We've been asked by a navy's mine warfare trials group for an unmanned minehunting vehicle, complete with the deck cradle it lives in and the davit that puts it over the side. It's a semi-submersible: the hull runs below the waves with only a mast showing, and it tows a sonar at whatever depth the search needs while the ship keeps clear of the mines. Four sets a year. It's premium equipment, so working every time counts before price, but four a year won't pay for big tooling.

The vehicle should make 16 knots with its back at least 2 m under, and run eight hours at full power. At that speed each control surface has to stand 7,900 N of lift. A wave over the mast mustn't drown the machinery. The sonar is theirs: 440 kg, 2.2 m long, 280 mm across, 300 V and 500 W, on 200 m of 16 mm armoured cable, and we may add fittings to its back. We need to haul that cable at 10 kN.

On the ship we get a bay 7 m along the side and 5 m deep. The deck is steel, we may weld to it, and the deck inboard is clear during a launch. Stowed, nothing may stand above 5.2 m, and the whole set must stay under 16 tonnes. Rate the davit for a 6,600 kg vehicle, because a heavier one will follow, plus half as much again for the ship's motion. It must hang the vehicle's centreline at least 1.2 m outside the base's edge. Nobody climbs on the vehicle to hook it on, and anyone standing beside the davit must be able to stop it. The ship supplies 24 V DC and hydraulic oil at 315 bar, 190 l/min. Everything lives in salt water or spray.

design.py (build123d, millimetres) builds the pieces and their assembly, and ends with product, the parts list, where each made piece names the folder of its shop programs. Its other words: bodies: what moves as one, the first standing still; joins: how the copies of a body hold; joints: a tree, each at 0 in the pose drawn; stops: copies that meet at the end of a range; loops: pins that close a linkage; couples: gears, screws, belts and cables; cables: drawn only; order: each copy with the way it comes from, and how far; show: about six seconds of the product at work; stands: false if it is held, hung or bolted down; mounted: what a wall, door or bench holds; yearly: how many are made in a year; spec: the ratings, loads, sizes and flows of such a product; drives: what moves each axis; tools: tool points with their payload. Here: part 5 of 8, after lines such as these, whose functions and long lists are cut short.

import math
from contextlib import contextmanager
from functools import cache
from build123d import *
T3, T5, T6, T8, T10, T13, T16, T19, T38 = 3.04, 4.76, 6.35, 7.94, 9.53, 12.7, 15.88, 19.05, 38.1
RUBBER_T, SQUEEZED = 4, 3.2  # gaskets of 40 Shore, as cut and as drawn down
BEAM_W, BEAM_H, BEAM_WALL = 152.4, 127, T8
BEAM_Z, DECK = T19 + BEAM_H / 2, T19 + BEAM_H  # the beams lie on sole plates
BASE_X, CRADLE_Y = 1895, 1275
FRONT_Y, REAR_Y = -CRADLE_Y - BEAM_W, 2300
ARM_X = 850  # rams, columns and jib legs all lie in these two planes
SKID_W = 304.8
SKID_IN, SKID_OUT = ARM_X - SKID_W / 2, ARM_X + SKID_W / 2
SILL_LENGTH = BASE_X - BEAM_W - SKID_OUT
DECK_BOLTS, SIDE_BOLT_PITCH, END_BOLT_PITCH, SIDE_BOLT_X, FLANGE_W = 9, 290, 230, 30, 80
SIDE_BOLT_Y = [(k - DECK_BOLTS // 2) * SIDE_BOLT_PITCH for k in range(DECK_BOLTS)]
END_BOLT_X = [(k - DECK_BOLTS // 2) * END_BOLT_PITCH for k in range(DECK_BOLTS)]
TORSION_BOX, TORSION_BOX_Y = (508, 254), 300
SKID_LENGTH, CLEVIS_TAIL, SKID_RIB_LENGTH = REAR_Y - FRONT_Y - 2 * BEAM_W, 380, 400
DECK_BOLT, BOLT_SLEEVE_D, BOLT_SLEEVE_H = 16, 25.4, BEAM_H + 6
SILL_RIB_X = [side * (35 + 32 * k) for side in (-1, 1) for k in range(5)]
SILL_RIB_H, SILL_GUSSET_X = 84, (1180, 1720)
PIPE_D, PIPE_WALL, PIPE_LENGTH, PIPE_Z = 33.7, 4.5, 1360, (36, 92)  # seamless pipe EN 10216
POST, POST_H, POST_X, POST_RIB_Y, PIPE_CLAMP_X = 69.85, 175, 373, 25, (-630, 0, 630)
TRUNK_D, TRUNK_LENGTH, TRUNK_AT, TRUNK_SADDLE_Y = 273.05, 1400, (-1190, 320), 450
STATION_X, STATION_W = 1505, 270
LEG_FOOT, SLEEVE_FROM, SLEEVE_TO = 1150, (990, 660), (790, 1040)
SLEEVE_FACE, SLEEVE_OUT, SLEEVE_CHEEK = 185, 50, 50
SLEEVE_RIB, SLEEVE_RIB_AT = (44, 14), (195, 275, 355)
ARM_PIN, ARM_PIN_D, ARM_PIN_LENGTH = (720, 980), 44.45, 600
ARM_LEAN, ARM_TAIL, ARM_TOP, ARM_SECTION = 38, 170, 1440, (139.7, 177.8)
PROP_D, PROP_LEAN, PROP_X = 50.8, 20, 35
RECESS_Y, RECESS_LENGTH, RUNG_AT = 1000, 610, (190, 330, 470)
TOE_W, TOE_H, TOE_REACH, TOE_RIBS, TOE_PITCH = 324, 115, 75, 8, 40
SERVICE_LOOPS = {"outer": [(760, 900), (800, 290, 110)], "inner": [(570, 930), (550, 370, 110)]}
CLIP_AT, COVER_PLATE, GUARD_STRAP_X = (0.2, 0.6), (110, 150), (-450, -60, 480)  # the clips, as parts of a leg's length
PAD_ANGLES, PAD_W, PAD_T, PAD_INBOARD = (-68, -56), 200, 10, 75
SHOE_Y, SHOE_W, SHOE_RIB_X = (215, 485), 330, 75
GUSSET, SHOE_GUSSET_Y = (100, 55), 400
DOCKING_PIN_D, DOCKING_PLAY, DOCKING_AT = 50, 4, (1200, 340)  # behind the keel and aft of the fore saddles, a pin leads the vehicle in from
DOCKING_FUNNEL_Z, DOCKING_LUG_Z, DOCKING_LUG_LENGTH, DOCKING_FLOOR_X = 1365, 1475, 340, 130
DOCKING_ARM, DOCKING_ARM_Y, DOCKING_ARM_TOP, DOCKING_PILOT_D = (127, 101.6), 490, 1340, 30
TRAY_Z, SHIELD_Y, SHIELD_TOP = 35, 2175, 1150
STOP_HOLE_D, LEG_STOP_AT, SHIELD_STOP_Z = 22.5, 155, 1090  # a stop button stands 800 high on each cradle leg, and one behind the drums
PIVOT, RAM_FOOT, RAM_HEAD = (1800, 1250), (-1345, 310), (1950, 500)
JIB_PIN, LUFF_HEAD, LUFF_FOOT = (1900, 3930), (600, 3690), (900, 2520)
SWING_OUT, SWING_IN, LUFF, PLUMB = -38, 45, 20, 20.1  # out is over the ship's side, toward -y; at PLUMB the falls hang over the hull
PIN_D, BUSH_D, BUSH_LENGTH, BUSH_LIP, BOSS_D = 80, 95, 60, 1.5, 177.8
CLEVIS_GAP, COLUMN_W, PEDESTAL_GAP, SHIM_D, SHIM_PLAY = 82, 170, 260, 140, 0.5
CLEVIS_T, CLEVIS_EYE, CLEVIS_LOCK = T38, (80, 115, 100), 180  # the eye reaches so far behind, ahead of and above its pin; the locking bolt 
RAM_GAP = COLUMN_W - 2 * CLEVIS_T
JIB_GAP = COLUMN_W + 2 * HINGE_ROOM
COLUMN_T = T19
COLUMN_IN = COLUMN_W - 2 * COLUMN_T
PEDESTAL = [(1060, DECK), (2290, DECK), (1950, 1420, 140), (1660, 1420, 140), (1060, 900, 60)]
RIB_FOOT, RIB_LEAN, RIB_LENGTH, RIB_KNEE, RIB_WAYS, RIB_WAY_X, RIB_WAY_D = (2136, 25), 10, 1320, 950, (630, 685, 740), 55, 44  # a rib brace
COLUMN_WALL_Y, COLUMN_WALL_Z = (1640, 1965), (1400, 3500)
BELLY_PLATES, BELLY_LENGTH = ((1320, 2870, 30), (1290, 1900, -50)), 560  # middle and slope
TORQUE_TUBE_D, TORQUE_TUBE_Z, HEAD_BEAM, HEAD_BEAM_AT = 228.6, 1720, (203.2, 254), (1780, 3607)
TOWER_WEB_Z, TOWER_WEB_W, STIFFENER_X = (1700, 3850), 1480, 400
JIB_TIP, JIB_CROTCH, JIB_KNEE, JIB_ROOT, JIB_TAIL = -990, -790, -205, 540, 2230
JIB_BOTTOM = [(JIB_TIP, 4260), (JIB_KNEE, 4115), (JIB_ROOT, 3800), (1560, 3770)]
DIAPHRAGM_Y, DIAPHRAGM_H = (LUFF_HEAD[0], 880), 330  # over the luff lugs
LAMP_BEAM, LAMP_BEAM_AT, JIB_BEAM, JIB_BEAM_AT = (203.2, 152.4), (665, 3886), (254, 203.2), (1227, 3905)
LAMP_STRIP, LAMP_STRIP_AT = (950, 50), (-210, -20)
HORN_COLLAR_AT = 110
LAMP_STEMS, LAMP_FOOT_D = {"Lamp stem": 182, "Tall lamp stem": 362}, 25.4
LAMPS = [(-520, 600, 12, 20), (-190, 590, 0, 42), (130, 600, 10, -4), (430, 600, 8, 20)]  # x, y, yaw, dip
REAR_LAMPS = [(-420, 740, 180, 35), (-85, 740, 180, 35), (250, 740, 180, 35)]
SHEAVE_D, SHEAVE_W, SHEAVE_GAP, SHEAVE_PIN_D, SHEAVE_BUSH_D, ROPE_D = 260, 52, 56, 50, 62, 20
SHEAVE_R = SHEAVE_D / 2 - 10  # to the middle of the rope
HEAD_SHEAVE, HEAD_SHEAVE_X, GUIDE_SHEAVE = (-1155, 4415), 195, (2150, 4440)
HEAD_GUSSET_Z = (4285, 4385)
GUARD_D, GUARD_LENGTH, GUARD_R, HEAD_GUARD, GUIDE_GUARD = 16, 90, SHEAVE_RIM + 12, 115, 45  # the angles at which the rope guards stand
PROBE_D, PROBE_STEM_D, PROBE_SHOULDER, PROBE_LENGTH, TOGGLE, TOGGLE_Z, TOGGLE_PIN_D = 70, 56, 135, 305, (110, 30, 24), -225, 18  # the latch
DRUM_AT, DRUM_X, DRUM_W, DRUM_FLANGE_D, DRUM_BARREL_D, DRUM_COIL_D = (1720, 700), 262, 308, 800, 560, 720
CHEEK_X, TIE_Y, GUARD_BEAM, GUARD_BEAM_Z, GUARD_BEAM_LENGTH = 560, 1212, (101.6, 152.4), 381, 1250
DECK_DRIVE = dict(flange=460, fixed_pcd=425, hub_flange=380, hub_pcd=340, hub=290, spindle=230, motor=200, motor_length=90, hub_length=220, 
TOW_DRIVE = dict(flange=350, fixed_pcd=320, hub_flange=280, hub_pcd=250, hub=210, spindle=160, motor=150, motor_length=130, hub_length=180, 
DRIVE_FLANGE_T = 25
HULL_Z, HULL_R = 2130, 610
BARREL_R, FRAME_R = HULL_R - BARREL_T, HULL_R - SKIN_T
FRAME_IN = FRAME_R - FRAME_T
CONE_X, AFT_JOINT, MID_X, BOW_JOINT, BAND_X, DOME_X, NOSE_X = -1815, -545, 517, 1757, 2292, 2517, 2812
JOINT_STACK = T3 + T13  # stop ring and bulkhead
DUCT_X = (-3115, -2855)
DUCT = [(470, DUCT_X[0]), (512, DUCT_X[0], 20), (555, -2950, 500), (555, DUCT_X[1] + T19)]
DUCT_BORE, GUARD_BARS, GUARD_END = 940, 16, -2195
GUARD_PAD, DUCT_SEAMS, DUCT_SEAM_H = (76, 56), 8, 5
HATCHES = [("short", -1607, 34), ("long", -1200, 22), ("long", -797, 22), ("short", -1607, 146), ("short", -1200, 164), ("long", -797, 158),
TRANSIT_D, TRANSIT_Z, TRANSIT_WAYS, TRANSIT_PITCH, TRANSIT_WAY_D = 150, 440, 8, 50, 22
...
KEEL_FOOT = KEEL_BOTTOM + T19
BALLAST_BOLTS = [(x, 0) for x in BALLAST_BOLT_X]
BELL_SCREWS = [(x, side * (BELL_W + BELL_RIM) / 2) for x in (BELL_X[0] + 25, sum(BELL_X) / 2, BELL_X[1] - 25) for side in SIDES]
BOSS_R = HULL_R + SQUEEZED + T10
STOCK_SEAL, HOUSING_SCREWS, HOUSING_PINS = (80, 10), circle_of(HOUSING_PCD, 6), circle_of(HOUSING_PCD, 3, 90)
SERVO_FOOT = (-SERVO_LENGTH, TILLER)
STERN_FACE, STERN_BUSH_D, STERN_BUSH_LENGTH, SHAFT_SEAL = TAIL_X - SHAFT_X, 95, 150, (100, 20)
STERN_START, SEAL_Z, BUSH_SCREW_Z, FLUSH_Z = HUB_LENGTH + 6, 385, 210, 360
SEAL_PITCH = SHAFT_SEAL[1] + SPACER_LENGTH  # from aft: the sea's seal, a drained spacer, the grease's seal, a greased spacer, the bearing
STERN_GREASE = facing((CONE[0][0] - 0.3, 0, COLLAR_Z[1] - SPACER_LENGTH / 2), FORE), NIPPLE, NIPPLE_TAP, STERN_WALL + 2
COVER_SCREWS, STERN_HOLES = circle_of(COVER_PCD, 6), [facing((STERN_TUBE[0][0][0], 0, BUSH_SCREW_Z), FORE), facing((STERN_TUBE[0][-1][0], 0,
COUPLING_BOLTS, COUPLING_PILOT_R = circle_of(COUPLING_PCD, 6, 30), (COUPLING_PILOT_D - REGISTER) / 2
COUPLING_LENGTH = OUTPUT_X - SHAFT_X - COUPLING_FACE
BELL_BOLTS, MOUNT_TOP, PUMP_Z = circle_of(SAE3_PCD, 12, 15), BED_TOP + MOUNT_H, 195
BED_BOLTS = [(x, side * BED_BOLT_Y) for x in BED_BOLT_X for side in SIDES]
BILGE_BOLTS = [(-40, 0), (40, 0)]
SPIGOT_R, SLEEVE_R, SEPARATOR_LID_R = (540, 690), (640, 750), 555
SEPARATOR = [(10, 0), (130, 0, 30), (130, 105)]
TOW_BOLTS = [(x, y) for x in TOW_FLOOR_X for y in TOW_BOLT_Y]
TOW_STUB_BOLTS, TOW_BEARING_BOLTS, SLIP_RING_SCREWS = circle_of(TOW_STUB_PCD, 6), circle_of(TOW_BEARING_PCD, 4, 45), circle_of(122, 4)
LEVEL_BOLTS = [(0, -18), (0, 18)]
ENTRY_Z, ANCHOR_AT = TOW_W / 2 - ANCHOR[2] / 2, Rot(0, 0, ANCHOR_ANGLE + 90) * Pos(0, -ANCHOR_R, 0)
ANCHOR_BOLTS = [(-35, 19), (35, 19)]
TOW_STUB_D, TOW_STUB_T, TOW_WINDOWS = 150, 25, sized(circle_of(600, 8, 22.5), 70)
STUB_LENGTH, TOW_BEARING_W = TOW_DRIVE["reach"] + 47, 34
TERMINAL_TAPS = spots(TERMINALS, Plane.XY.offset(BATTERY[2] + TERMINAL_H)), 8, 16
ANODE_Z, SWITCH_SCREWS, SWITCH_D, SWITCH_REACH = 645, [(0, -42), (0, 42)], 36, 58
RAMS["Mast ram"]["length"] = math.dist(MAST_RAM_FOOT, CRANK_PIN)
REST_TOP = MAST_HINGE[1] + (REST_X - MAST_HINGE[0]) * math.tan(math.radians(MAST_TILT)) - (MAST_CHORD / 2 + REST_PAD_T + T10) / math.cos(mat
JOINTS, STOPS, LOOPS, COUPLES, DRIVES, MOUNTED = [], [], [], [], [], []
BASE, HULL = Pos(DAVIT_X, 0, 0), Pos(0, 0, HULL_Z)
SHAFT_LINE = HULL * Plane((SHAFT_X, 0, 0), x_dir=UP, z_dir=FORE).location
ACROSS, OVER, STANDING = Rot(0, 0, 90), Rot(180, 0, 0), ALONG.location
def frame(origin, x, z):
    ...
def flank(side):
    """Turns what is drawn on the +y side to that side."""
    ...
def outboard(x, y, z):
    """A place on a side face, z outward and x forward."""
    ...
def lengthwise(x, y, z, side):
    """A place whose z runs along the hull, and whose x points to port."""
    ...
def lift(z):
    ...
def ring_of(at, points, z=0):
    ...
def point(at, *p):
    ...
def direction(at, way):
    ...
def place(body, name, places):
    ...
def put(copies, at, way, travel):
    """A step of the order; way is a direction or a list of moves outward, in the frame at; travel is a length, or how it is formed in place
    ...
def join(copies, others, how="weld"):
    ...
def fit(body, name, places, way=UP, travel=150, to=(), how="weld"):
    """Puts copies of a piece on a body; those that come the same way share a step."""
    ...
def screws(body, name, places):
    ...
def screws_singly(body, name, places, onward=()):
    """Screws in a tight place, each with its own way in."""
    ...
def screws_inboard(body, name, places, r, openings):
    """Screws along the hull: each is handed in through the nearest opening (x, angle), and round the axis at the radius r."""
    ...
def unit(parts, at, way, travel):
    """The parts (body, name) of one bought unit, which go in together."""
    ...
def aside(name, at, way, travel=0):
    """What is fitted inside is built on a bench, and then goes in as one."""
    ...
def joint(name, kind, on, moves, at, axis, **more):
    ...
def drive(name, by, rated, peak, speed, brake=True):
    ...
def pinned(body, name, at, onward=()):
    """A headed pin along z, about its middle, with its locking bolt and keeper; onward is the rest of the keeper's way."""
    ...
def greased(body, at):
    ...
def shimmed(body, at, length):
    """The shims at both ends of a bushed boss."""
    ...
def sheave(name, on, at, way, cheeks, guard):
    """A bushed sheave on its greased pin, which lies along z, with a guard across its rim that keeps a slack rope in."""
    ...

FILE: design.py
def ram(name, kind, parts, on, to, at, way, travel, swing):
    """A cylinder whose barrel swings on one body and whose rod pushes another."""
    barrel, rod_body = f"{name} barrel", f"{name} rod"
    pair = unit([(barrel, f"{parts} barrel"), (rod_body, f"{parts} rod")], at, way, travel)
    joint(f"{name} pivot", "hinge", on, barrel, at, PORT, range=swing)
    joint(f"{name} stroke", "slide", barrel, rod_body, at, FORE, range=list(RAMS[kind]["stroke"]))
    LOOPS.append({"between": [rod_body, to], "at": point(at, RAMS[kind]["length"], 0, 0), "axis": direction(at, PORT)})
    return pair


def winch_drive(on, drum, parts, c, bolt, at):
    pair = unit([(on, f"{parts} drive case"), (drum, f"{parts} drive hub")], at, DOWN, 700)
    screws(on, bolt, ring_of(at * lift(-DRIVE_FLANGE_T) * OVER, circle_of(c["fixed_pcd"], c["bolts"])))
    screws_singly(drum, bolt, ring_of(at * lift(c["reach"] - DRIVE_FLANGE_T) * OVER, circle_of(c["hub_pcd"], c["bolts"])))
    return pair


def cased(body, name, size, at, screw="Case screw", plate=T10):
    """A bought case on a plate, screwed from below."""
    fit(body, name, at, UP, 300)
    screws(body, screw, ring_of(at * lift(-plate) * OVER, feet(size)))


def control_box(body, board_name, at):
    cased(body, "Control box", BOX, at)
    fit(body, board_name, at * lift(BOARD_Z))
    screws(body, "Board screw", ring_of(at, BOARD_HOLES, BOARD_Z + BOARD_T))
    fit(body, "Control box lid", at * lift(BOX[2]))
    screws(body, "Lid screw", ring_of(at, LID_SCREWS, BOX[2] + BOX_LID))


# ---------------------------------------------------------------- base and cradle
SILL_Y, SILL_X = CRADLE_Y - SKID_W / 2, SKID_OUT + SILL_LENGTH / 2
PIPE_Y, DECK_SHELF_AT = FRONT_Y + BEAM_W / 2, BASE * Pos(0, REAR_Y + DECK_SHELF[1] / 2, DECK)


def sleeve_of(sx, sy):
    return BASE * Pos(sx * STATION_X, 0, 0) * flank(sy) * Pos(0, *SLEEVE_FROM) * Rot(heading(SLEEVE_FROM, SLEEVE_TO) - 90, 0, 0)


SHIELD_STOP = BASE * outboard(0, SHIELD_Y + T5, SHIELD_STOP_Z)


def capped(at, half, tube):
    for side in SIDES:
        fit("base", "Beam cap", at * flank(side) * Pos(half, 0, 0), FORE, to=tube)


def rib_at(sx, side):
    return BASE * Pos(sx * ARM_X + side * PEDESTAL_FACE, *RIB_FOOT) * Rot(RIB_LEAN, 0, 0) * flank(side)

def lay_base():
    ends, skids, sills, side_beams = [], {}, {}, {}
    end_frames = [BASE * Pos(0, FRONT_Y, 0), BASE * Pos(0, REAR_Y, 0) * flank(-1)]
    side_frames = {side: BASE * Pos(side * (BASE_X - BEAM_W / 2), 0, 0) * Rot(0, 0, -90 * side) for side in SIDES}
    MOUNTED.extend(fit("base", "End sole", end_frames) + fit("base", "Side sole", list(side_frames.values())))
    for at in end_frames:
        ends.append(fit("base", "End beam", at * Pos(0, BEAM_W / 2, BEAM_Z)))
        fit("base", "Deck flange", at * lift(T19), STBD, to=ends[-1])
        capped(at * Pos(0, BEAM_W / 2, BEAM_Z), SKID_OUT, ends[-1])
    for sx, at in side_frames.items():
        middle = BASE * Pos(sx * ARM_X, (FRONT_Y + REAR_Y) / 2, 0)
        sole = fit("base", "Skid sole", middle)
        MOUNTED.extend(sole)
        with aside(f"{ENDS[sx]} skid", BASE, UP, 200):
            skids[sx] = fit("base", "Skid beam", middle * lift(BEAM_Z) * ACROSS, to=ends[0] + ends[1] + sole)
            fit("base", "Skid rib", [middle * Pos(side * (RAM_GAP + CLEVIS_T) / 2, (SKID_RIB_LENGTH - SKID_LENGTH) / 2 + 10, BEAM_Z) for side in SIDES], STBD, SKID_RIB_LENGTH + 20, to=skids[sx])
        side_beams[sx] = fit("base", "Side beam", at * lift(BEAM_Z))
        fit("base", "Bolt sleeve", [at * Pos(y, SIDE_BOLT_X, T19) * STANDING for y in SIDE_BOLT_Y], FORE, to=side_beams[sx])
        capped(at * lift(BEAM_Z), CRADLE_Y, side_beams[sx])
        fit("base", "Side tray", BASE * Pos(sx * SILL_X, 0, TRAY_Z), to=skids[sx] + side_beams[sx])
        for sy in SIDES:
            sills[sx, sy] = fit("base", "Sill", BASE * Pos(sx * SILL_X, sy * SILL_Y, BEAM_Z), to=skids[sx] + side_beams[sx])
            face = lambda x: BASE * Pos(sx * x, sy * CRADLE_Y, BEAM_Z) * flank(sy)
            fit("base", "Sill rib", [face(STATION_X + x) for x in SILL_RIB_X], PORT, to=sills[sx, sy])
            fit("base", "Sill gusset", [face(x) for x in SILL_GUSSET_X], PORT, to=sills[sx, sy])
    tie = fit("base", "Skid tie", BASE * Pos(0, TIE_Y + BEAM_W / 2, BEAM_Z), to=skids[-1] + skids[1])
    fit("base", "Torsion box", BASE * Pos(0, TORSION_BOX_Y, T19 + TORSION_BOX[1] / 2), UP, 300, to=skids[-1] + skids[1])
    fit("base", "Drip tray", BASE * lift(TRAY_Z), to=skids[-1] + skids[1])
    posts = fit("base", "Pipe post", [BASE * Pos(side * POST_X, PIPE_Y, DECK) * frame((0, 0, 0), UP, FORE) for side in SIDES], FORE, to=ends[0])
    for side, post in zip(SIDES, posts):
        fit("base", "Sill rib", [BASE * Pos(side * POST_X + u * POST / 2, PIPE_Y - POST_RIB_Y, DECK + SILL_RIB_H / 2) * Rot(0, 0, -90 * u) for u in SIDES], PORT, 30, to=[post, *ends[0]])
    clamps = fit("base", "Pipe clamp", [BASE * Pos(x, PIPE_Y, DECK) for x in PIPE_CLAMP_X], to=ends[0])
    fit("base", "Oil pipe", [BASE * Pos(0, PIPE_Y, DECK + z) for z in PIPE_Z], FORE, PIPE_LENGTH, to=clamps)
    saddles = fit("base", "Trunk saddle", [BASE * Pos(0, side * TRUNK_SADDLE_Y, 0) for side in SIDES], AFT, to=skids[-1])
    fit("base", "Hose trunk", BASE * Pos(TRUNK_AT[0], 0, TRUNK_AT[1]) * ACROSS, UP, 300, to=saddles)
    cheeks = fit("base", "Hoist cheek", [BASE * Pos(side * (CHEEK_X + T19 / 2), 0, 0) for side in SIDES], to=tie + ends[1])
    fit("base", "Axle stand", BASE, to=tie + ends[1])
    guard = fit("base", "Drum guard", BASE * Pos(0, TIE_Y - GUARD_BEAM[0] / 2, GUARD_BEAM_Z), STBD, to=cheeks)
    fit("base", "Cover plate", [BASE * frame((x, TIE_Y - GUARD_BEAM[0], GUARD_BEAM_Z), FORE, STBD) for x in GUARD_STRAP_X], UP, 30, to=guard)
    fit("base", "Drum shield", BASE * Pos(0, SHIELD_Y, 0), PORT, to=cheeks + ends[1])
    fit("base", "Deck shelf", DECK_SHELF_AT, to=ends[1])
    for sx in SIDES:
        fit("base", "Ram clevis", [BASE * Pos(sx * ARM_X + side * (RAM_GAP + CLEVIS_T) / 2, *RAM_FOOT) for side in SIDES], to=skids[sx] + ends[0])
        plates = fit("base", "Pedestal plate", [BASE * Pos(sx * ARM_X + side * (PEDESTAL_GAP + T19) / 2, 0, 0) for side in SIDES], to=skids[sx])
        fit("base", "Pedestal front", BASE * Pos(sx * ARM_X, PEDESTAL[0][0] + T13, DECK), STBD, to=plates + skids[sx])
        for side, plate in zip(SIDES, plates):
            fit("base", "Pedestal rib", rib_at(sx, side), UP, 300, to=[plate, *skids[sx], *[cheeks[sx > 0]] * (side != sx)])
    saddles = [saddle for sx in SIDES for saddle in lay_station(sx, sills)]
    for at, saddle in saddles:
        fit("base", "Saddle pad", at, DOWN, 50, to=saddle, how="glue")
    screws("base", "Holding-down bolt", [at * Pos(x, -FLANGE_W / 2, 2 * T19) for at in end_frames for x in END_BOLT_X])
    screws("base", "Side deck bolt", [at * Pos(y, SIDE_BOLT_X, T19 + BOLT_SLEEVE_H) for at in side_frames.values() for y in SIDE_BOLT_Y])


def lay_station(sx, sills):
    station, lean, saddles = BASE * Pos(sx * STATION_X, 0, 0), math.radians(PROP_LEAN), []
    plates = [fit("base", "Station plate", station * Pos(side * (STATION_W - T13) / 2, 0, 0), to=sills[sx, -1] + sills[sx, 1])[0] for side in SIDES]
    fit("base", "Station liner", station, UP, 700, to=plates)
    for name in ("Outer service pipe", "Inner service pipe"):
        fit("base", name, station * Pos((STATION_W + PIPE_D) / 2, 0, 0), UP, 60, to=plates[1:])
    for (y0, z0), (y1, z1, _) in SERVICE_LOOPS.values():
        clips = [frame((STATION_W / 2, sy * (y0 + (y1 - y0) * u), z0 + (z1 - z0) * u), (0, z0 - z1, sy * (y1 - y0)), FORE) for sy in SIDES for u in CLIP_AT]
        fit("base", "Pipe clip", [station * at for at in clips], UP, 60, to=plates[1:])
    for sy in SIDES:
        leg, sill = station * flank(sy), sills[sx, sy]
        back = leg * Pos(0, RECESS_Y, DECK + T10 * math.sin(lean)) * Rot(PROP_LEAN, 0, 0)
        wall_plate = fit("base", "Leg back", back, PORT, 200, to=plates)
        fit("base", "Leg rung", [back * lift(z) for z in RUNG_AT], PORT, to=wall_plate)
        prop_foot = ARM_HEEL[0] + T13 * math.sin(math.radians(ARM_LEAN)) + PROP_LENGTH * math.sin(lean)
        prop = fit("base", "Arm prop", leg * Pos(PROP_X, prop_foot, DECK) * Rot(PROP_LEAN, 0, 0) * STANDING, FORE, to=sill)
        arm_at = leg * Pos(0, *ARM_HEEL) * Rot(ARM_LEAN, 0, 0) * STANDING
        heel = fit("base", "Arm heel", arm_at, FORE, 300, to=prop)
        arm = fit("base", "Cradle arm", arm_at, FORE, 300, to=heel)
        pin_at = leg * Pos(0, *ARM_PIN)
        pin_bar = fit("base", "Arm pin", pin_at, (sx * sy, 0, 0), ARM_PIN_LENGTH, to=plates)
        fit("base", "Lashing collar", [pin_at * lengthwise(side * (ARM_PIN_LENGTH / 2 - PIN_COLLAR[0][-1][1]), 0, 0, side) for side in SIDES], UP, 60, to=pin_bar)
        sleeve_at = sleeve_of(sx, sy)
        sleeve = fit("base", "Leg sleeve", sleeve_at, PORT, to=plates)
        fit("base", "Sleeve rib", [sleeve_at * on_facet(-1, z) for z in SLEEVE_RIB_AT], UP, 20, to=sleeve)
        fit("base", "Cover plate", sleeve_at * outboard(0, SLEEVE_OUT + T5, SLEEVE_LENGTH - COVER_PLATE[1]), UP, 30, to=sleeve)
        toe = leg * Pos(0, LEG_FOOT, DECK)
        toe_plate = fit("base", "Toe plate", toe, PORT, to=plates + sill)
        fit("base", "Toe rib", [toe * Pos((k - (TOE_RIBS - 1) / 2) * TOE_PITCH, T13, 0) for k in range(TOE_RIBS)], PORT, to=toe_plate)
        fit("base", "Toe cap", toe * lift(TOE_H), PORT, to=toe_plate)
        head = BASE * Pos(sx * (STATION_X - PAD_INBOARD), 0, 0) * flank(sy)
        shoe = fit("base", "Shoe", head * lift(ARM_TOP), to=arm)
        fit("base", "Gusset", BASE * Pos(sx * (STATION_X - ARM_SECTION[0] / 2), sy * SHOE_GUSSET_Y, ARM_TOP) * flank(-sx), FORE, 30, to=shoe + arm)
        if sx > 0 and sy > 0:
            docking_arm = fit("base", "Docking arm", Pos(*DOCKING_ARM_ROOT, DOCKING_ARM_TOP - DOCKING_ARM[0] / 2) * Rot(0, 0, 180 + DOCKING_SKEW) * Rot(90, 0, 0), FORE, to=arm)
            fit("base", "Docking pin", Pos(*DOCKING_AT, DOCKING_ARM_TOP), to=docking_arm)
        ribs = fit("base", "Shoe rib", [head * Pos(side * SHOE_RIB_X, 0, HULL_Z) for side in SIDES], to=shoe)
        fit("base", "Shoe face", head * Pos(0, *SHOE_FACE[0]) * Rot(heading(*SHOE_FACE) - 90, 0, 0), PORT, to=ribs)
        seat = head * lift(HULL_Z) * on_hull(0, 180 - sum(PAD_ANGLES) / 2, 0)
        saddles.append((seat, fit("base", "Saddle", seat, DOWN, 50, to=ribs)))
    return saddles


FALL_MM, TOW_MM = math.radians((DRUM_COIL_D - ROPE_D) / 2), math.radians((TOW_COIL_D - TOW_CABLE_D) / 2)  # paid out for each degree of a drum
FALL_LENGTH, TOW_LENGTH = 15000, 200000
SOCKET_DROP, LIFT = 95, 950  # at that lift keel and sonar clear the cradle
FALL_TO_HULL = turned_by((HEAD_SHEAVE[0] - SHEAVE_R - PIVOT[0], HEAD_SHEAVE[1] - PIVOT[1]), -PLUMB, PIVOT)[1] - SOCKET_DROP - HULL_Z
FALL_SEATED, FALL_TAUT = FALL_TO_HULL - (LIFT_LUG_Z + T19 + 2 + PROBE_SHOULDER), FALL_TO_HULL - (LIFT_LUG_Z - 1 - TOGGLE[1] / 2 - TOGGLE_Z)  # the socket lies in its funnel; its toggle bears under the lug
ENDS = {-1: "aft", 1: "fore"}


def falls(length):
    """Turns both deck drums until that much rope is out."""
    return {f"{end} drum": round(length / FALL_MM, 1) for end in ENDS.values()}


MAST_UP = {"mast": 90 - MAST_TILT, "swing": PLUMB, **falls(300)}  # ready for the lift


def lay_deck_winches():
    for side, end in ENDS.items():
        drum, at = f"{end} drum", BASE * lengthwise(side * DRUM_X, *DRUM_AT, side)
        boss_at = BASE * lengthwise(side * DRUM_BOSS_X, *DRUM_AT, -side)
        with aside(drum, at, [(0, 0, 70), (0, 1200 * side, 0)]):
            barrel = fit(drum, "Hoist barrel", at)
            fit(drum, "Hoist drive flange", at * lift(DRUM_W / 2), to=barrel)
            flange = fit(drum, "Hoist idle flange", at * OVER * lift(DRUM_W / 2), to=barrel)
            boss = fit(drum, "Drum boss", boss_at, to=flange)
            fit(drum, "Pivot bush", boss_at, to=boss, how="press")
            greased(drum, boss_at * DRUM_GREASE[0])
            rope = fit(drum, "Hoist rope", at, UP, "wound", to=barrel, how="linked")
        pair = winch_drive("base", drum, "Hoist", DECK_DRIVE, "Hoist drive bolt", BASE * lengthwise(side * (CHEEK_X + T19), *DRUM_AT, -side))
        if side < 0:
            fit("base", "Drum axle", BASE * lengthwise(0, *DRUM_AT, 1))
        joint(drum, "hinge", "base", drum, BASE * Pos(side * DRUM_X, *DRUM_AT), FORE, range=[0, round(FALL_LENGTH / FALL_MM)])
        COUPLES.append({"follows": f"{end} fall", "drive": drum, "ratio": round(FALL_MM, 3), "drum": rope[0]})
        drive(drum, pair, 24000, 30000, 80)
    on_shelf = lambda x: DECK_SHELF_AT * Pos(x, 0, T10)
    cased("base", "Deck valve block", DECK_VALVES, on_shelf(DECK_VALVES_X))
    for name, x in DECK_BOX_X.items():
        control_box("base", name, on_shelf(x))
    for at in [SHIELD_STOP, *[sleeve_of(sx, sy) * LEG_STOP for sx in SIDES for sy in SIDES]]:
        fit("base", "Stop button", at, UP, 60)
        fit("base", "Stop button nut", at * lift(-T5), [(0, 0, -48), *[(0, -220, 0), (105, 0, 105)] * (at is not SHIELD_STOP)])


# ---------------------------------------------------------------- davit
def lay_tower():
    inner = []
    for sx in SIDES:
        middle = BASE * Pos(sx * ARM_X, 0, 0)
        with aside(f"{ENDS[sx]} column", BASE, (sx, 0, 0), 200):
            first = fit("tower", "Column plate", middle * Pos(-sx * (COLUMN_W - COLUMN_T) / 2, 0, 0))
            webs = fit("tower", "Column wall", [middle * Pos(0, y, 0) for y in COLUMN_WALL_Y], (sx, 0, 0), to=first)
            webs += fit("tower", "Belly plate", [middle * Pos(0, y, z) * Rot(slope, 0, 0) for y, z, slope in BELLY_PLATES], (sx, 0, 0), to=first)
            plates = first + fit("tower", "Column plate", middle * Pos(sx * (COLUMN_W - COLUMN_T) / 2, 0, 0), (sx, 0, 0), to=webs)
            for side, plate in zip((-sx, sx), plates):  # they double the swing ram's eyes from within
                fit("tower", "Jib pin ring", middle * Pos(side * (COLUMN_IN - T16) / 2, *RAM_HEAD), DOWN, 250, to=[plate])
            bosses = [(fit("tower", name, middle * lengthwise(0, *at, sx), UP, 300, to=plates), at, length) for name, at, length in (("Pivot boss", PIVOT, PIVOT_BOSS_LENGTH), ("Jib boss", JIB_PIN, COLUMN_W))]
        inner.append((first, bosses, middle, sx))
        if sx < 0:
            head = fit("tower", "Head beam", BASE * Pos(0, *HEAD_BEAM_AT), FORE, to=first)
            tube = fit("tower", "Torque tube", BASE * Pos(0, TOWER_WEB_Y - T6 - TORQUE_TUBE_D / 2, TORQUE_TUBE_Z), FORE, to=first)
    join(inner[1][0], head + tube)
    web = fit("tower", "Tower web", BASE * Pos(0, TOWER_WEB_Y, 0), UP, 2200, to=head + tube)
    fit("tower", "Web stiffener", [BASE * Pos(side * STIFFENER_X, TOWER_WEB_Y - T6, 0) for side in SIDES], STBD, to=web)
    cheeks = {sx: fit("tower", "Guide cheek", [BASE * Pos(sx * DRUM_X + side * (SHEAVE_GAP + T16) / 2, 0, 0) for side in SIDES], (0, 1, 1), to=head) for sx in SIDES}
    for _, bosses, middle, sx in inner:
        for boss, at, length in bosses:
            fit("tower", "Pivot bush", [middle * lengthwise(side * length / 2, *at, side) for side in SIDES], UP, BUSH_LENGTH + 5, to=boss, how="press")
            greased("tower", middle * lengthwise(0, *at, sx) * BOSS_GREASE[0])
    for side, end in ENDS.items():
        sheave(f"{end} guide sheave", "tower", BASE * lengthwise(side * DRUM_X, *GUIDE_SHEAVE, side), AFT, cheeks[side], GUIDE_GUARD)


LAMP_BEAM_FRAME = BASE * Pos(0, *LAMP_BEAM_AT)
LAMP_BOX = LAMP_BEAM_FRAME * outboard(LAMP_BOX_AT[0], -LAMP_BEAM[0] / 2, LAMP_BOX_AT[1])


def lamp_axis(stem, x, y, yaw, dip):
    return BASE * Pos(x, y, LAMP_BEAM_AT[1] + (LAMP_BEAM[1] + LAMP_FOOT_D) / 2) * Rot(0, 0, yaw - 90) * Rot(0, dip, 0) * lift(LAMP_STEMS[stem] + LAMP_FOOT_D / 2)


LAMP_AXES = [(stem, lamp_axis(stem, *lamp)) for stem, row in zip(LAMP_STEMS, (LAMPS, REAR_LAMPS)) for lamp in row]


def lay_jib():
    bottom = fit("jib", "Jib bottom", BASE)
    inner = [fit("jib", name, BASE, to=bottom)[0] for name in ("Aft inner web", "Fore inner web")]
    outer = [fit("jib", name, BASE, to=bottom)[0] for name in ("Aft outer web", "Fore outer web")]
    fit("jib", "Jib crotch", BASE * Pos(0, JIB_CROTCH, 0), to=inner)
    for sx, *webs in zip(SIDES, inner, outer):
        fit("jib", "Jib diaphragm", [BASE * Pos(sx * ARM_X, y, along(JIB_BOTTOM, y - T13 / 2)) for y in DIAPHRAGM_Y], UP, 450, to=bottom + webs)
    lamp_beam = fit("jib", "Lamp beam", LAMP_BEAM_FRAME, UP, 500, to=inner)
    fit("jib", "Lamp beam strip", LAMP_BEAM_FRAME * outboard(LAMP_STRIP_AT[0], -LAMP_BEAM[0] / 2, LAMP_STRIP_AT[1]), UP, 30, to=lamp_beam)
    fit("jib", "Jib beam", BASE * Pos(0, *JIB_BEAM_AT), UP, 500, to=inner)
    top = fit("jib", "Jib top", BASE, to=inner + outer)
    nose = fit("jib", "Jib nose", BASE * Pos(0, NOSE_PLATE_Y, 0), STBD, to=outer + top + bottom)
    cheeks = {}
    for sx, inside, outside in zip(SIDES, inner, outer):
        for side, web in ((-1, inside), (1, outside)):
            fit("jib", "Jib pin ring", BASE * Pos(sx * (ARM_X + side * (JIB_GAP / 2 + T10 + T16 / 2)), *JIB_PIN), (sx * side, 0, 0), 50, to=[web])
        fit("jib", "Luff lug", [BASE * Pos(sx * ARM_X + side * (CLEVIS_GAP + T19) / 2, 0, 0) for side in SIDES], DOWN, to=bottom)
        cheeks[sx] = fit("jib", "Head cheek", [BASE * Pos(sx * HEAD_SHEAVE_X + side * (SHEAVE_GAP + T16) / 2, 0, 0) for side in SIDES], STBD, to=nose)
        fit("jib", "Gusset", [BASE * Pos(sx * (HEAD_SHEAVE_X - SHEAVE_GAP / 2 - T16), NOSE_PLATE_Y - T19, z) * frame((0, 0, 0), (-sx, 0, 0), PORT) for z in HEAD_GUSSET_Z], DOWN, 30, to=nose)
    for k, (stem, at) in enumerate(LAMP_AXES):
        foot = fit("jib", "Lamp foot", at * lift(-LAMP_STEMS[stem] - LAMP_FOOT_D / 2) * ACROSS, UP, 60, to=lamp_beam)
        with aside(f"lamp {k + 1}", BASE, UP, 500):
            horn_at = at * Pos(-HORN_COLLAR_AT, 0, 0)
            horn = fit("jib", "Lamp horn", horn_at)
            join(fit("jib", stem, at, AFT, to=horn), foot)
            fit("jib", "Floodlight", horn_at * lengthwise(T3, 0, 0, 1), UP, 350)
            fit("jib", "Floodlight nut", horn_at * lengthwise(0, 0, 0, -1), UP, 25)
    screws("jib", "Large keeper bolt", [BASE * at for at in JIB_PLUG_PLACES])
    fit("jib", "Lamp junction box", LAMP_BOX, UP, 80)
    screws("jib", "Panel screw", ring_of(LAMP_BOX, LAMP_BOX_SCREWS, 6))
    for side, end in ENDS.items():
        sheave(f"{end} head sheave", "jib", BASE * lengthwise(side * HEAD_SHEAVE_X, *HEAD_SHEAVE, side), AFT, cheeks[side], HEAD_GUARD)


def lay_davit():
    with aside("tower", BASE, UP, 1300):
        lay_tower()
    for side in SIDES:
        at = BASE * lengthwise(side * ARM_X, *PIVOT, side)
        shimmed("base", at, PIVOT_BOSS_LENGTH)
        pinned("base", "Pivot pin", at, [(0, 0, 200)])
    with aside("jib", BASE, UP, 600):
        lay_jib()
    rams = {}
    for side, end in ENDS.items():
        pin_at = lambda at: BASE * lengthwise(side * ARM_X, *at, side)
        ram_at = lambda a, b: BASE * Pos(side * ARM_X, *a) * Rot(heading(a, b), 0, 0) * ACROSS
        shimmed("jib", pin_at(JIB_PIN), COLUMN_W)
        pinned("jib", "Jib pin", pin_at(JIB_PIN))
        rams["swing"] = ram(f"{end} swing ram", "Swing ram", "Swing ram", "base", "tower", ram_at(RAM_FOOT, RAM_HEAD), [(0, 0, 230), (-900, 0, 0)], 0, [-15, 15])
        pinned("base", "Ram pin", pin_at(RAM_FOOT) * Rot(0, 0, CLEVIS_LOCK))
        pinned("tower", "Ram pin", pin_at(RAM_HEAD), [(0, 0, 50)])
        rams["luff"] = ram(f"{end} luff ram", "Luff ram", "Luff ram", "jib", "tower", ram_at(LUFF_HEAD, LUFF_FOOT), DOWN, 200, [-25, 25])
        pinned("jib", "Clevis pin", pin_at(LUFF_HEAD), [(-180, 0, 0)])
        pinned("tower", "Ram pin", pin_at(LUFF_FOOT), [(-220, 0, 0)])
        leaves = BASE * Pos(side * HEAD_SHEAVE_X, HEAD_SHEAVE[0] - SHEAVE_R, HEAD_SHEAVE[1])
        socket_at = leaves * lift(-SOCKET_DROP)
        latch = unit([(f"{end} socket", "Fall socket"), (f"{end} toggle", "Fall toggle")], socket_at, DOWN, 150)
        joint(f"{end} toggle", "hinge", f"{end} socket", f"{end} toggle", socket_at * lift(TOGGLE_Z), PORT, range=[0, 90], after=falls(300))
        drive(f"{end} toggle", latch, 2, 4, 90, False)
        joint(f"{end} fall", "cord", "jib", f"{end} socket", leaves, DOWN, range=[0, FALL_LENGTH])
    joint("swing", "hinge", "base", "tower", BASE * Pos(0, *PIVOT), AFT, range=[SWING_OUT, SWING_IN], after=falls(300))
    joint("luff", "hinge", "tower", "jib", BASE * Pos(0, *JIB_PIN), AFT, range=[0, LUFF], after=falls(300))
    drive("swing", rams["swing"], 520000, 570000, 1.5)  # both rams pull 512 kN at 315 bar, on 563 mm at the end of the swing; the rated 6600 kg ask 355 kN m there, and 530 at 1.5 g
    drive("luff", rams["luff"], 360000, 480000, 1.5)  # both rams pushing; the rated load asks 226 kN m


# ---------------------------------------------------------------- hull sections
def along_hull(x):
    return HULL * Pos(x, 0, 0)


def halves(name, to=()):
    """The two halves of a barrel or frame, welded together."""
    starboard = fit("hull", f"Starboard {name}", HULL, STBD, to=to)
    return starboard + fit("hull", f"Port {name}", HULL, PORT, to=[*starboard, *to])


def transit(x, bulkhead, at=(0, TRANSIT_Z)):  # its own screws swell it in the hole
    fit("hull", "Cable transit", HULL * Pos(x, *at), AFT, 80, to=bulkhead, how="press")


def anode(at):
    fit("hull", "Anode", at, UP, 80)
    screws("hull", "Anode bolt", [at * Pos(x, 0, ANODE[1]) for x in ANODE_BOLT_X])


def joint_face(x, side, ring_copy):
    """The dowels, stop ring and gasket on a tapped ring whose face is at x and looks to that side."""
    fit("hull", "Joint dowel", [HULL * lengthwise(x - side * T19, *at, side) for at in JOINT_DOWELS], UP, 65, to=ring_copy, how="press")
    for name, t in (("Joint stop ring", T3), ("Joint gasket", RUBBER_T)):
        fit("hull", name, along_hull(x - t * (side < 0)), (side, 0, 0), 50)


DOCK_LATCH_CASE, SONAR_FREE = HULL * Pos(DOCK_X, 0, DOCK_LATCH_Z), {"dock latch": DOCK_STROKE}


def lay_keel():
    bottom = fit("hull", "Keel bottom", HULL * lift(KEEL_BOTTOM))
    fit("hull", "Dock horn", [HULL * Pos(x, 0, SONAR_Z) * flank(side) for x in DOCK_PAD_X for side in SIDES], DOWN, to=bottom)
    fit("hull", "Docking funnel", HULL * Pos(DOCK_X, 0, KEEL_BOTTOM), to=bottom)
    fit("hull", "Tow bellmouth", HULL)
    screws("hull", "Winch base bolt", ring_of(HULL, BELL_SCREWS, KEEL_FOOT + BELL_FLANGE_T))
    pin_at = DOCK_LATCH_CASE * frame((0, 0, DOCK_PIN_Z), FORE, PORT)
    latch = place("hull", "Dock latch case", [DOCK_LATCH_CASE]) + place("dock latch", "Dock latch pin", [pin_at])
    put(latch, HULL, UP, 150)
    screws("hull", "Bed case screw", ring_of(DOCK_LATCH_CASE, DOCK_LATCH_SCREWS, DOCK_LATCH_FOOT[2]))
    joint("dock latch", "slide", "hull", "dock latch", pin_at, UP, range=[0, DOCK_STROKE])
    STOPS.extend({"joint": "dock latch", "at": at, "between": latch[::-1]} for at in (0, DOCK_STROKE))
    drive("dock latch", latch, 12000, 14000, 50, False)
    fit("hull", "Ballast mat", HULL * lift(KEEL_FOOT), to=bottom, how="glue")
    for k in range(BALLAST_SLABS):
        fit("hull", "Ballast slab", HULL * lift(KEEL_FOOT + MAT_T + k * BALLAST_T))
    screws("hull", "Ballast stud", ring_of(HULL, BALLAST_BOLTS, KEEL_BOTTOM + 351))
    fit("hull", "Ballast nut", ring_of(HULL, BALLAST_BOLTS, KEEL_FOOT + MAT_T + BALLAST_SLABS * BALLAST_T))
    sides = [fit("hull", name, HULL, (0, side, 0), to=bottom)[0] for name, side in (("Starboard keel side", -1), ("Port keel side", 1))]
    fit("hull", "Keel stem", HULL * Pos(KEEL_PLAN[-1][0] + 13.5, 0, KEEL_FOOT) * STANDING, FORE, 400, to=bottom + sides)
    for x in KEEL_FLOOR_X:
        floor = fit("hull", "Keel floor", HULL * Pos(x, 0, -FRAME_R - KEEL_FLOOR[1] / 2) * ACROSS, to=sides)
        fit("hull", "Keel saddle", along_hull(x + KEEL_FLOOR[0] / 2), to=floor)
    for side, plate in zip(SIDES, sides):
        fit("hull", "Keel plug", HULL * outboard(KEEL_COVER[0], side * (KEEL_W / 2 - T6), KEEL_COVER[1]), to=[plate])
        fit("hull", "Dock fairing", HULL * outboard(0, side * KEEL_W / 2, sum(FAIRING_Z) / 2), to=[plate])
    lug_at = Pos(DOCKING_AT[0], 0, DOCKING_LUG_Z)
    fit("hull", "Keel floor", [lug_at * Pos(side * DOCKING_FLOOR_X, 0, T19 / 2) * ACROSS for side in SIDES], to=sides)  # they back the lug across the keel
    lug = fit("hull", "Docking lug", lug_at, PORT, to=sides[1:])
    fit("hull", "Docking funnel", Pos(*DOCKING_AT, DOCKING_FUNNEL_Z), DOWN, to=lug)
    fit("hull", "Dock pad", [HULL * Pos(x, 0, KEEL_BOTTOM) for x in DOCK_PAD_X], DOWN, to=bottom, how="glue")


TOW_AXIS = HULL * frame((TOW_AT[0], 0, TOW_AT[1]), FORE, PORT)
LEVEL_WIND = HULL * Pos(LEVEL_WIND_AT[0], 0, LEVEL_WIND_AT[1])

def lay_tow_winch():
    base = fit("hull", "Winch base", HULL * lift(TOW_BASE_Z))
    for name, side in (("Winch drive cheek", -1), ("Winch bearing cheek", 1)):
        fit("hull", name, HULL * Pos(0, side * (TOW_CHEEK_Y + T19 / 2), 0), to=base)
    with aside("tow drum", HULL, UP, 700):
        flange = fit("tow drum", "Tow idle flange", TOW_AXIS * lift(TOW_W / 2))
        barrel = fit("tow drum", "Tow barrel", TOW_AXIS, DOWN, to=flange)
        fit("tow drum", "Tow drive flange", TOW_AXIS * OVER * lift(TOW_W / 2), to=barrel)
        anchor_at = TOW_AXIS * lift(TOW_W / 2) * ANCHOR_AT
        fit("tow drum", "Cable anchor", anchor_at, [(0, 0, -20), (0, ANCHOR_R, 0), (0, 0, -TOW_W)])
        screws("tow drum", "Bell housing bolt", ring_of(anchor_at, ANCHOR_BOLTS, TOW_FLANGE_T))
        cable = fit("tow drum", "Tow cable", TOW_AXIS, UP, "wound", to=barrel, how="linked")
    cheek, stub_at = TOW_CHEEK_Y + T19, TOW_AXIS * lift(TOW_SEAT)
    pair = winch_drive("hull", "tow drum", "Tow", TOW_DRIVE, "Flange bolt", TOW_AXIS * lift(-cheek))
    stub = fit("tow drum", "Tow stub", stub_at, UP, 200)
    screws("tow drum", "Flange bolt", ring_of(stub_at, TOW_STUB_BOLTS, TOW_STUB_T))
    bearing_at = TOW_AXIS * lift(cheek)
    join(unit([("hull", "Tow bearing housing"), ("tow drum", "Tow bearing ring")], bearing_at, UP, 60)[1:], stub, "press")
    screws("hull", "Fixing bolt", ring_of(bearing_at, TOW_BEARING_BOLTS, 15))
    ring_at = stub_at * lift(STUB_LENGTH)
    unit([("hull", "Slip ring stator"), ("tow drum", "Slip ring rotor")], ring_at, UP, 60)
    screws("hull", "Head screw", ring_of(ring_at, SLIP_RING_SCREWS, 10))
    level = unit([("hull", "Level wind beam"), ("level wind", "Level wind carriage")], LEVEL_WIND, AFT, 200)
    screws("hull", "Winch base bolt", [LEVEL_WIND * outboard(u, side * cheek, v) for side in SIDES for u, v in LEVEL_BOLTS])
    for side in SIDES:
        anode(HULL * outboard(WINCH_ANODE_AT[0], side * cheek, WINCH_ANODE_AT[1]))
    joint("tow drum", "hinge", "hull", "tow drum", TOW_AXIS, DOWN, range=[0, round(TOW_LENGTH / TOW_MM)], after=SONAR_FREE)
    joint("level wind", "slide", "hull", "level wind", LEVEL_WIND, PORT, range=[-LEVEL_TRAVEL, LEVEL_TRAVEL])
    STOPS.extend({"joint": "level wind", "at": side * LEVEL_TRAVEL, "between": level[::-1]} for side in SIDES)
    COUPLES.append({"follows": "tow", "drive": "tow drum", "ratio": round(TOW_MM, 3), "drum": cable[0]})
    drive("tow drum", pair, 4500, 5600, 150)
    drive("level wind", level, 3000, 4000, 20)


REST_SEAT = HULL * Pos(REST_X, 0, REST_TOP) * Rot(0, -MAST_TILT, 0)


def lay_mid_section():
    bulkhead = fit("hull", "Mid bulkhead", along_hull(MID_X - T13 / 2))
    winch_bay, fuel_bay = halves("winch bay frame", bulkhead), halves("fuel bay frame", bulkhead)
    for x in TOW_FLOOR_X[::-1]:
        fit("hull", "Winch floor", along_hull(x), AFT, x - AFT_JOINT + T19, to=winch_bay)
    fit("hull", "Cell saddle", along_hull(CELL_SADDLE_X), FORE, 350, to=fuel_bay)
    fit("hull", "Flange ring", along_hull(AFT_JOINT + JOINT_STACK), AFT, 50, to=winch_bay)
    fit("hull", "Flange ring", along_hull(BOW_JOINT - JOINT_STACK - T19), FORE, 50, to=fuel_bay)
    winch_top, fuel_top = fit("hull", "Winch bay top", HULL, to=winch_bay), fit("hull", "Fuel bay top", HULL, to=fuel_bay)
    webs = []
    for x in LIFT_X:
        webs += fit("hull", "Lifting web", [along_hull(x + side * (LIFT_LUG_W + T19) / 2) for side in SIDES], to=winch_bay)
        lug = fit("hull", "Lifting lug", along_hull(x) * lift(LIFT_LUG_Z), to=webs[-2:])
        fit("hull", "Lifting funnel", along_hull(x) * lift(LIFT_LUG_Z + T19), to=lug)
    for side, half in zip(SIDES, winch_bay):
        fit("hull", "Mast ram lug", HULL * Pos(0, side * (MAST_FORK + T19) / 2, 0), to=[half, webs[0]])
    mid = fit("hull", "Mid spine", HULL, to=winch_top + webs[:-1])
    fore = fit("hull", "Fore spine", HULL, to=winch_top + fuel_top + webs[-1:])
    fit("hull", "Spine end", along_hull(SPINE_X[1]), to=fore)
    for x in SPLICE_X:
        fit("hull", "Splice plate", [HULL * outboard(x, side * SPINE_W / 2, SPLICE_Z) for side in SIDES], UP, 50, to=mid if x < SPINE_STEP else fore)
    post = fit("hull", "Rest post", HULL * frame((REST_X, 0, FORE_SPINE_TOP), UP, FORE), FORE, to=fore)
    cap = fit("hull", "Rest cap", REST_SEAT, to=post)
    for side in SIDES:
        foot = HULL * Pos(REST_X, 0, FORE_SPINE_TOP)
        cheek = fit("hull", "Rest cheek", foot * Pos(0, side * (REST_CHEEK_Y + T13 / 2), 0), (0, side, 0), to=post + fore)
        fit("hull", "Rest rib", [foot * flank(side) * Pos(u * REST_RIB_X, REST_CHEEK_Y + T13, 0) for u in SIDES], PORT, to=cheek)
    fit("hull", "Stanchion", [along_hull(x) for x in STANCHION_X], to=fore + fuel_top)
    fit("hull", "Rest pad", REST_SEAT * lift(T10), to=cap, how="glue")
    with aside("keel", HULL, DOWN, 200):
        lay_keel()
    screws_singly("hull", "Keel bolt", [HULL * Pos(x, 0, 0.3 - FRAME_IN) for x in KEEL_FLOOR_X], [(0, 0, 400)])
    fit("hull", "Crown foam", HULL, UP, "poured", to=fuel_bay, how="glue")
    for side, half in zip(SIDES, fuel_bay):
        fit("hull", "Bed foam", along_hull((FUEL_BAY[0] + CELL_SADDLE_X - T19 / 2) / 2) * flank(side), UP, "poured", to=[half], how="glue")
    transit(MID_X, bulkhead)
    for side in SIDES:
        fit("hull", "Fuel cell", along_hull(MID_X + T13 / 2 + CELL_LENGTH / 2) * flank(side) * Pos(-CELL_LENGTH / 2, 0, 0), (side, 0, 0), 1300)
    screws("hull", "Fixing bolt", [HULL * lengthwise(MID_X - T13 / 2, side * y, z, -1) for side in SIDES for y, z in CELL_BOLTS])
    with aside("tow winch", HULL, AFT, 1100):
        lay_tow_winch()
    fit("hull", "Winch base bolt", ring_of(HULL, TOW_BOLTS, TOW_BASE_Z + T19), UP, 200)
    fit("hull", "Exhaust elbow", EXHAUST_ELBOW, [(*polar(-23, 180 - EXHAUST_ANGLE), 0), (0, 0, -120), (*polar(-80, 180 - EXHAUST_ANGLE), 0), (0, 0, -400)])


PLANES = {f"{end} {hand} plane": (x, angle, 90 + 90 * side) for (side, end), x in zip(ENDS.items(), PLANE_X) for hand, angle in zip(("starboard", "port"), PLANE_ANGLES)}


def plane_gear(name):
    """The frame of a plane's tiller and servo, which point away from the middle of the hull."""
    x, angle, turned = PLANES[name]
    return HULL * on_hull(x, angle, 0) * Rot(0, 0, turned)


def stock_frames(x, barrel, reach):
    webs = fit("hull", "Stock web", [HULL * Pos(x + side * STOCK_WEB_X, 0, 0) for side in SIDES], [(0, 0, 20), (reach, 0, 0)], to=barrel)
    fit("hull", "Stock frame", [HULL * on_hull(x, angle, STOCK_FRAME_Z) for angle in PLANE_ANGLES], DOWN, 200, to=webs)
    return webs


def lay_plane(name):
    x, angle, _ = PLANES[name]
    axis, gear = HULL * on_hull(x, angle, 0), plane_gear(name)
    fit("hull", "Boss gasket", axis, UP, 50)
    with aside(f"{name} bearing", axis, UP, 200):
        housing = fit("hull", "Stock housing", gear)
        fit("hull", "Plane boss", axis, to=housing)
        fit("hull", "Stock bush", [axis * lift(HOUSING_Z[1] - STOCK_SEAL[1]), axis * lift(HOUSING_Z[0]) * OVER], UP, 70, to=housing, how="press")
        fit("hull", "Stock seal", axis * lift(HOUSING_Z[1]), UP, 20, to=housing, how="press")
    screws("hull", "Hatch screw", [HULL * on_hull(x + u, angle + a, BOSS_R) for u, a in BOSS_SCREWS])
    with aside(f"{name} servo plate", axis, DOWN, 200):
        plate = fit("hull", "Servo plate", gear * lift(HOUSING_Z[0]))
        fit("hull", "Servo post", gear * Pos(*SERVO_FOOT, TILLER_Z[1] - T19), DOWN, to=plate)
        webs = fit("hull", "Servo web", [gear * Pos(SERVO_FOOT[0], TILLER + side * SERVO_WEB_Y, 0) for side in SIDES], DOWN, to=plate)
        fit("hull", "Servo cheek", gear * Pos(*SERVO_FOOT, TILLER_Z[0]), DOWN, to=webs)
    fit("hull", "Servo plate pin", ring_of(gear, HOUSING_PINS, HOUSING_Z[0] - T19), DOWN, 45, to=plate + housing, how="press")
    screws("hull", "Servo plate screw", ring_of(gear * lift(HOUSING_Z[0] - T19) * OVER, HOUSING_SCREWS))
    with aside(name, axis, UP, 300):
        stock = fit(name, "Plane stock", axis)
        fit(name, "Plane", axis, UP, 200)
        fit(name, "Plane pin", [axis * outboard(0, STOCK_PIN_LENGTH / 2, z) * OVER for z in STOCK_PIN_Z], DOWN, 85, to=stock, how="press")
        fit(name, "Thrust washer", axis * lift(HOUSING_Z[1] + 0.15), DOWN, 290)
    fit(name, "Thrust sleeve", axis * lift(TILLER_Z[1] + 0.15), DOWN, 110)
    with aside(f"{name} tiller", axis, DOWN, 90):
        hub = fit(name, "Tiller hub", gear)
        fit(name, "Tiller", gear * lift(TILLER_Z[1]), to=hub)
        fit(name, "Inner tiller", gear * lift(TILLER_Z[0] + T19), DOWN, to=hub)
    fit(name, "Tiller pin", gear * outboard(0, TILLER_HUB_D / 2, TILLER_PIN_Z) * OVER, UP, 105, to=stock, how="press")
    pair = ram(f"{name} servo", "Plane servo", "Servo", "hull", name, gear * Pos(*SERVO_FOOT, SERVO_Z) * Rot(90, 0, 0), [(65, 0, 0), (0, 0, -50), (0, -100, 0)], 0, [-5, 5])
    for body, at in (("hull", SERVO_FOOT), (name, (0, TILLER))):
        fit(body, "Servo screw", gear * Pos(*at, TILLER_Z[1] - T19) * OVER, UP, 85)
    joint(name, "hinge", "hull", name, axis * lift(HULL_R), UP, range=[-PLANE_TURN, PLANE_TURN])
    drive(name, pair, 2200, 2500, 20, False)


AFT_HATCHES = [(FLYWHEEL_X - 10, angle) for _, x, angle in HATCHES if x < ENGINE_X[0]]


def shaft_end(at):
    fit("propeller", "Large keeper", at, UP, 30)
    screws("propeller", "Large keeper bolt", at * lift(T13))


def lay_shafting(tube):
    line = SHAFT_LINE
    fit("hull", "Stern bush", line * lift(STERN_START) * OVER, UP, 160, to=tube, how="press")
    fit("hull", "Bush screw", line * facing((STERN_BUSH_D / 2 + 40, 0, BUSH_SCREW_Z), FORE), UP, 60)
    fit("hull", "Flush union", line * STERN_HOLES[1], UP, 25)
    for z in (SEAL_Z + SHAFT_SEAL[1], SEAL_Z + SHAFT_SEAL[1] + SEAL_PITCH):
        fit("hull", "Shaft seal", line * lift(z), UP, 140, to=tube, how="press")
        fit("hull", "Seal spacer", line * lift(z), UP, 140)
    greased("hull", line * STERN_GREASE[0])
    shaft = fit("propeller", "Propeller shaft", line, UP, SHAFT_LENGTH)
    join(unit([("hull", "Thrust bearing cup"), ("propeller", "Thrust bearing cone")], line * lift(COLLAR_Z[1]), UP, 250)[1:], shaft, "press")
    cover = fit("hull", "Bearing cover", line * lift(BEARING_END), UP, 200)
    fit("hull", "Cover seal", line * lift(BEARING_END + COVER_T), UP, 200, to=cover, how="press")
    screws("hull", "Bearing cover screw", ring_of(line, COVER_SCREWS, BEARING_END + COVER_T))
    for z in KEY_Z:
        fit("propeller", "Shaft key", line * Pos(SEAT_D / 2 - KEY_DEPTH, 0, z), FORE, 15)
    fit("propeller", "Coupling hub", line, UP, 200, to=shaft, how="press")
    shaft_end(line * lift(SHAFT_LENGTH))
    fit("propeller", "Propeller", line, DOWN, 300, to=shaft, how="press")
    shaft_end(line * OVER)
    fit("propeller", "Flexible coupling", line * lift(COUPLING_FACE), UP, 300)
    screws_inboard("propeller", "Flange bolt", ring_of(line, COUPLING_BOLTS, COUPLING_FACE + 20), 250, AFT_HATCHES)


ON_BED = HULL * lift(BED_TOP)
OIL_PUMP, OIL_COOLER = HULL * lengthwise(GEARBOX_X, 0, PUMP_Z, -1), HULL * Pos(COOLER_X, 0, GEARBOX_TOP)


def lay_engine():
    fit("hull", "Engine bed", HULL * lift(BED_Z))
    for at in BILGE_AT:
        fit("hull", "Bilge pump", HULL * Pos(*at, BED_Z), DOWN)
        screws("hull", "Bed case screw", ring_of(ON_BED * Pos(*at, 0), BILGE_BOLTS))
    fit("hull", "Engine mount", ring_of(ON_BED, MOUNTS), UP, 30)
    engine = unit([("hull", "Engine"), ("crankshaft", "Crankshaft")], HULL, UP, 400)
    for (_, y), at in zip(MOUNTS, ring_of(HULL, MOUNTS, MOUNT_TOP + ENGINE_FOOT_T)):
        screws_singly("hull", "Hoist drive bolt", [at], [(0, y, 0)])
    _, gear_in, gear_out = unit([("hull", "Gearbox case"), ("crankshaft", "Gearbox input"), ("propeller", "Gearbox output")], HULL, AFT, 100)
    for (u, v), at in zip(BELL_BOLTS, ring_of(HULL * lengthwise(FLYWHEEL_X - 15, 0, 0, -1), BELL_BOLTS)):
        screws_singly("hull", "Bell housing bolt", [at], [(u / 3, v / 3, 0)])
    fit("hull", "Oil pump", OIL_PUMP)
    screws("hull", "Flange bolt", ring_of(OIL_PUMP, [(side * PUMP_BOLT_Y, 0) for side in SIDES], 20))
    fit("hull", "Oil cooler", OIL_COOLER)
    screws("hull", "Case screw", ring_of(OIL_COOLER, COOLER_SCREWS, 8))
    for name, size, at in (("Oil tank", TANK, TANK_AT), ("Valve block", VALVE_BLOCK, VALVES_AT)):
        fit("hull", name, ON_BED * Pos(*at, 0), (0, math.copysign(1, at[1]), 0), 250)
        screws("hull", "Bed case screw", ring_of(HULL * Pos(*at, BED_Z) * OVER, feet(size)))
    fit("hull", "Accumulator", ON_BED * Pos(*ACCUMULATOR_AT, 0), UP, 25)
    joint("propeller", "hinge", "hull", "propeller", SHAFT_LINE, UP)
    joint("crankshaft", "hinge", "hull", "crankshaft", along_hull(FLYWHEEL_X), FORE)
    COUPLES.append({"follows": "crankshaft", "drive": "propeller", "ratio": 3, "between": [gear_in, gear_out], "unit": True})
    drive("propeller", engine, 2600, 2700, 6000, False)  # 275 kW at 1000 rpm


AIR_LINE = HULL * on_hull(MAST_HINGE[0], AIR_ANGLE, 0)
STRUM_BOXES = [HULL * on_hull(BILGE_AT[0][0], -90 - side * STRUM_ANGLE, 0) for side in SIDES]
ROOM_SENSOR = HULL * lengthwise(AFT_JOINT + JOINT_STACK, *ROOM_SENSOR_AT, 1)
CHARGE_GUARD_ON, EXHAUST_ELBOW = HULL * lengthwise(AFT_JOINT + T3, *CHARGE_GUARD_AT, -1), HULL * lengthwise(EXHAUST_FACE, *EXHAUST_AT, 1)


def lay_aft_section():
    barrel = halves("engine barrel")
    fit("hull", "Ring frame", along_hull(CONE_X), AFT, 50, to=barrel)
    webs = stock_frames(PLANE_X[0], barrel, 1200)
    cone = fit("hull", "Tail cone", HULL, AFT, to=barrel)
    tube = fit("hull", "Stern tube", SHAFT_LINE, DOWN, 300, to=cone)
    round_stern = [HULL * Rot(360 * (k + 0.5) / GUARD_BARS, 0, 0) for k in range(GUARD_BARS)]
    bars = fit("hull", "Guard bar", round_stern, UP, 60, to=cone)
    fit("hull", "Guard pad", [at * GUARD_PAD_AT for at in round_stern], FORE, 50, to=cone)
    duct_ring = fit("hull", "Duct ring", along_hull(DUCT_X[1]), AFT, 300, to=bars)
    liner = fit("hull", "Duct liner", HULL, AFT, 300, to=duct_ring)
    duct = fit("hull", "Duct shell", HULL, AFT, 300, to=liner)
    fit("hull", "Duct seam", round_stern[::GUARD_BARS // DUCT_SEAMS], UP, 30, to=duct)
    screws("hull", "Panel screw", [HULL * at for at in duct_screws(DUCT_X[1] + T19 / 2, DUCT[-1][0])])
    for side, half in zip(SIDES, barrel):
        bearer = fit("hull", "Engine bearer", HULL * lift(BED_Z) * (lift(-T19) * OVER if side < 0 else Pos()), FORE, 1300, to=[half, *webs])
        fit("hull", "Bearer knee", [along_hull(x) * flank(side) for x in KNEE_X], STBD, 100, to=[half, *bearer])
    spigot = fit("hull", "Air spigot", AIR_LINE * lift(SPIGOT_R[0]) * STANDING, FORE, 120, to=barrel[1:])
    lid = fit("hull", "Separator lid", AIR_LINE * lift(SEPARATOR_LID_R) * STANDING, AFT, 50, to=spigot)
    fit("hull", "Separator bowl", AIR_LINE * lift(SEPARATOR_LID_R - SEPARATOR[-1][1]) * STANDING, AFT, 50, to=lid)
    joint_ring = fit("hull", "Tapped ring", along_hull(AFT_JOINT - T19), FORE, 50, to=barrel)
    spine_top = fit("hull", "Aft spine", HULL, to=barrel)
    sides = fit("hull", "Spine tail side", [HULL * Pos(0, side * (SPINE_W - T6) / 2, 0) for side in SIDES], to=spine_top + cone)
    fit("hull", "Spine tail", HULL, to=spine_top + sides)
    for name, side, half in zip(("Starboard mast bracket", "Port mast bracket"), SIDES, barrel):
        plate = fit("hull", name, HULL * Pos(0, side * (BRACKET_Y + T19 / 2), 0), to=[half, *spine_top])
        if side < 0:
            fit("hull", "Bracket rod", HULL * Pos(BRACKET_ROD[0][0], -BRACKET_Y - T19 - STRUT_D / 2, BRACKET_ROD[0][1]) * Rot(0, -heading(*BRACKET_ROD), 0), STBD, to=plate)
    for side in SIDES:
        anode(HULL * outboard(ANODE_X, side * (BRACKET_Y + T19), ANODE_Z))
    fit("hull", "Gland", [HULL * on_hull(*at) for at in SPINE_GLANDS], UP, 20)
    for name, at in zip(SERVICES, SERVICE_AT):
        fit("hull", name, HULL * on_hull(*at), UP, 20)
    fit("hull", "Strum box", STRUM_BOXES, DOWN, 100, to=barrel[1:], how="glue")
    lay_shafting(tube)
    for name in list(PLANES)[:2]:
        lay_plane(name)
    with aside("engine", HULL, FORE, 1750):
        lay_engine()
    screws("hull", "Holding-down bolt", ring_of(ON_BED, BED_BOLTS))
    screws_inboard("propeller", "Flange bolt", ring_of(SHAFT_LINE * lift(COUPLING_FACE + COUPLING_LENGTH - 20) * OVER, COUPLING_BOLTS), 250, AFT_HATCHES)
    joint_face(AFT_JOINT, 1, joint_ring)
    with aside("engine bulkhead", HULL, FORE, 150):
        bulkhead = fit("hull", "Engine bulkhead", along_hull(AFT_JOINT + T3))
        cased("hull", "Charge guard", CHARGE_GUARD, CHARGE_GUARD_ON, "Hatch screw", T13)
    for at in ((0, TRANSIT_Z), HOSE_TRANSIT_AT):
        transit(AFT_JOINT + JOINT_STACK - T13 / 2, bulkhead, at)
    fit("hull", "Pressure sensor", ROOM_SENSOR, UP, 20)
    for name, spot, bolts in (("Exhaust valve", EXHAUST_AT, EXHAUST_SCREWS), ("Sea cock", SEA_COCK_AT, SEA_COCK_SCREWS)):
        at = HULL * lengthwise(AFT_JOINT + JOINT_STACK, *spot, 1)
        fit("hull", name, at)
        screws_singly("hull", "Valve flange bolt", ring_of(at, bolts, 12))


ON_SHELF = HULL * lift(SHELF_TOP)
BATTERY_PLUS = ON_SHELF * Pos(*BATTERY_AT[0], 0) * TERMINAL_TAPS[0][1]
DEPTH_SENSOR, LEAK_PROBE = HULL * lengthwise(BOW_JOINT - T3, *DEPTH_SENSOR_AT, 1), HULL * on_hull(LEAK_PROBE_X, -90, 0)
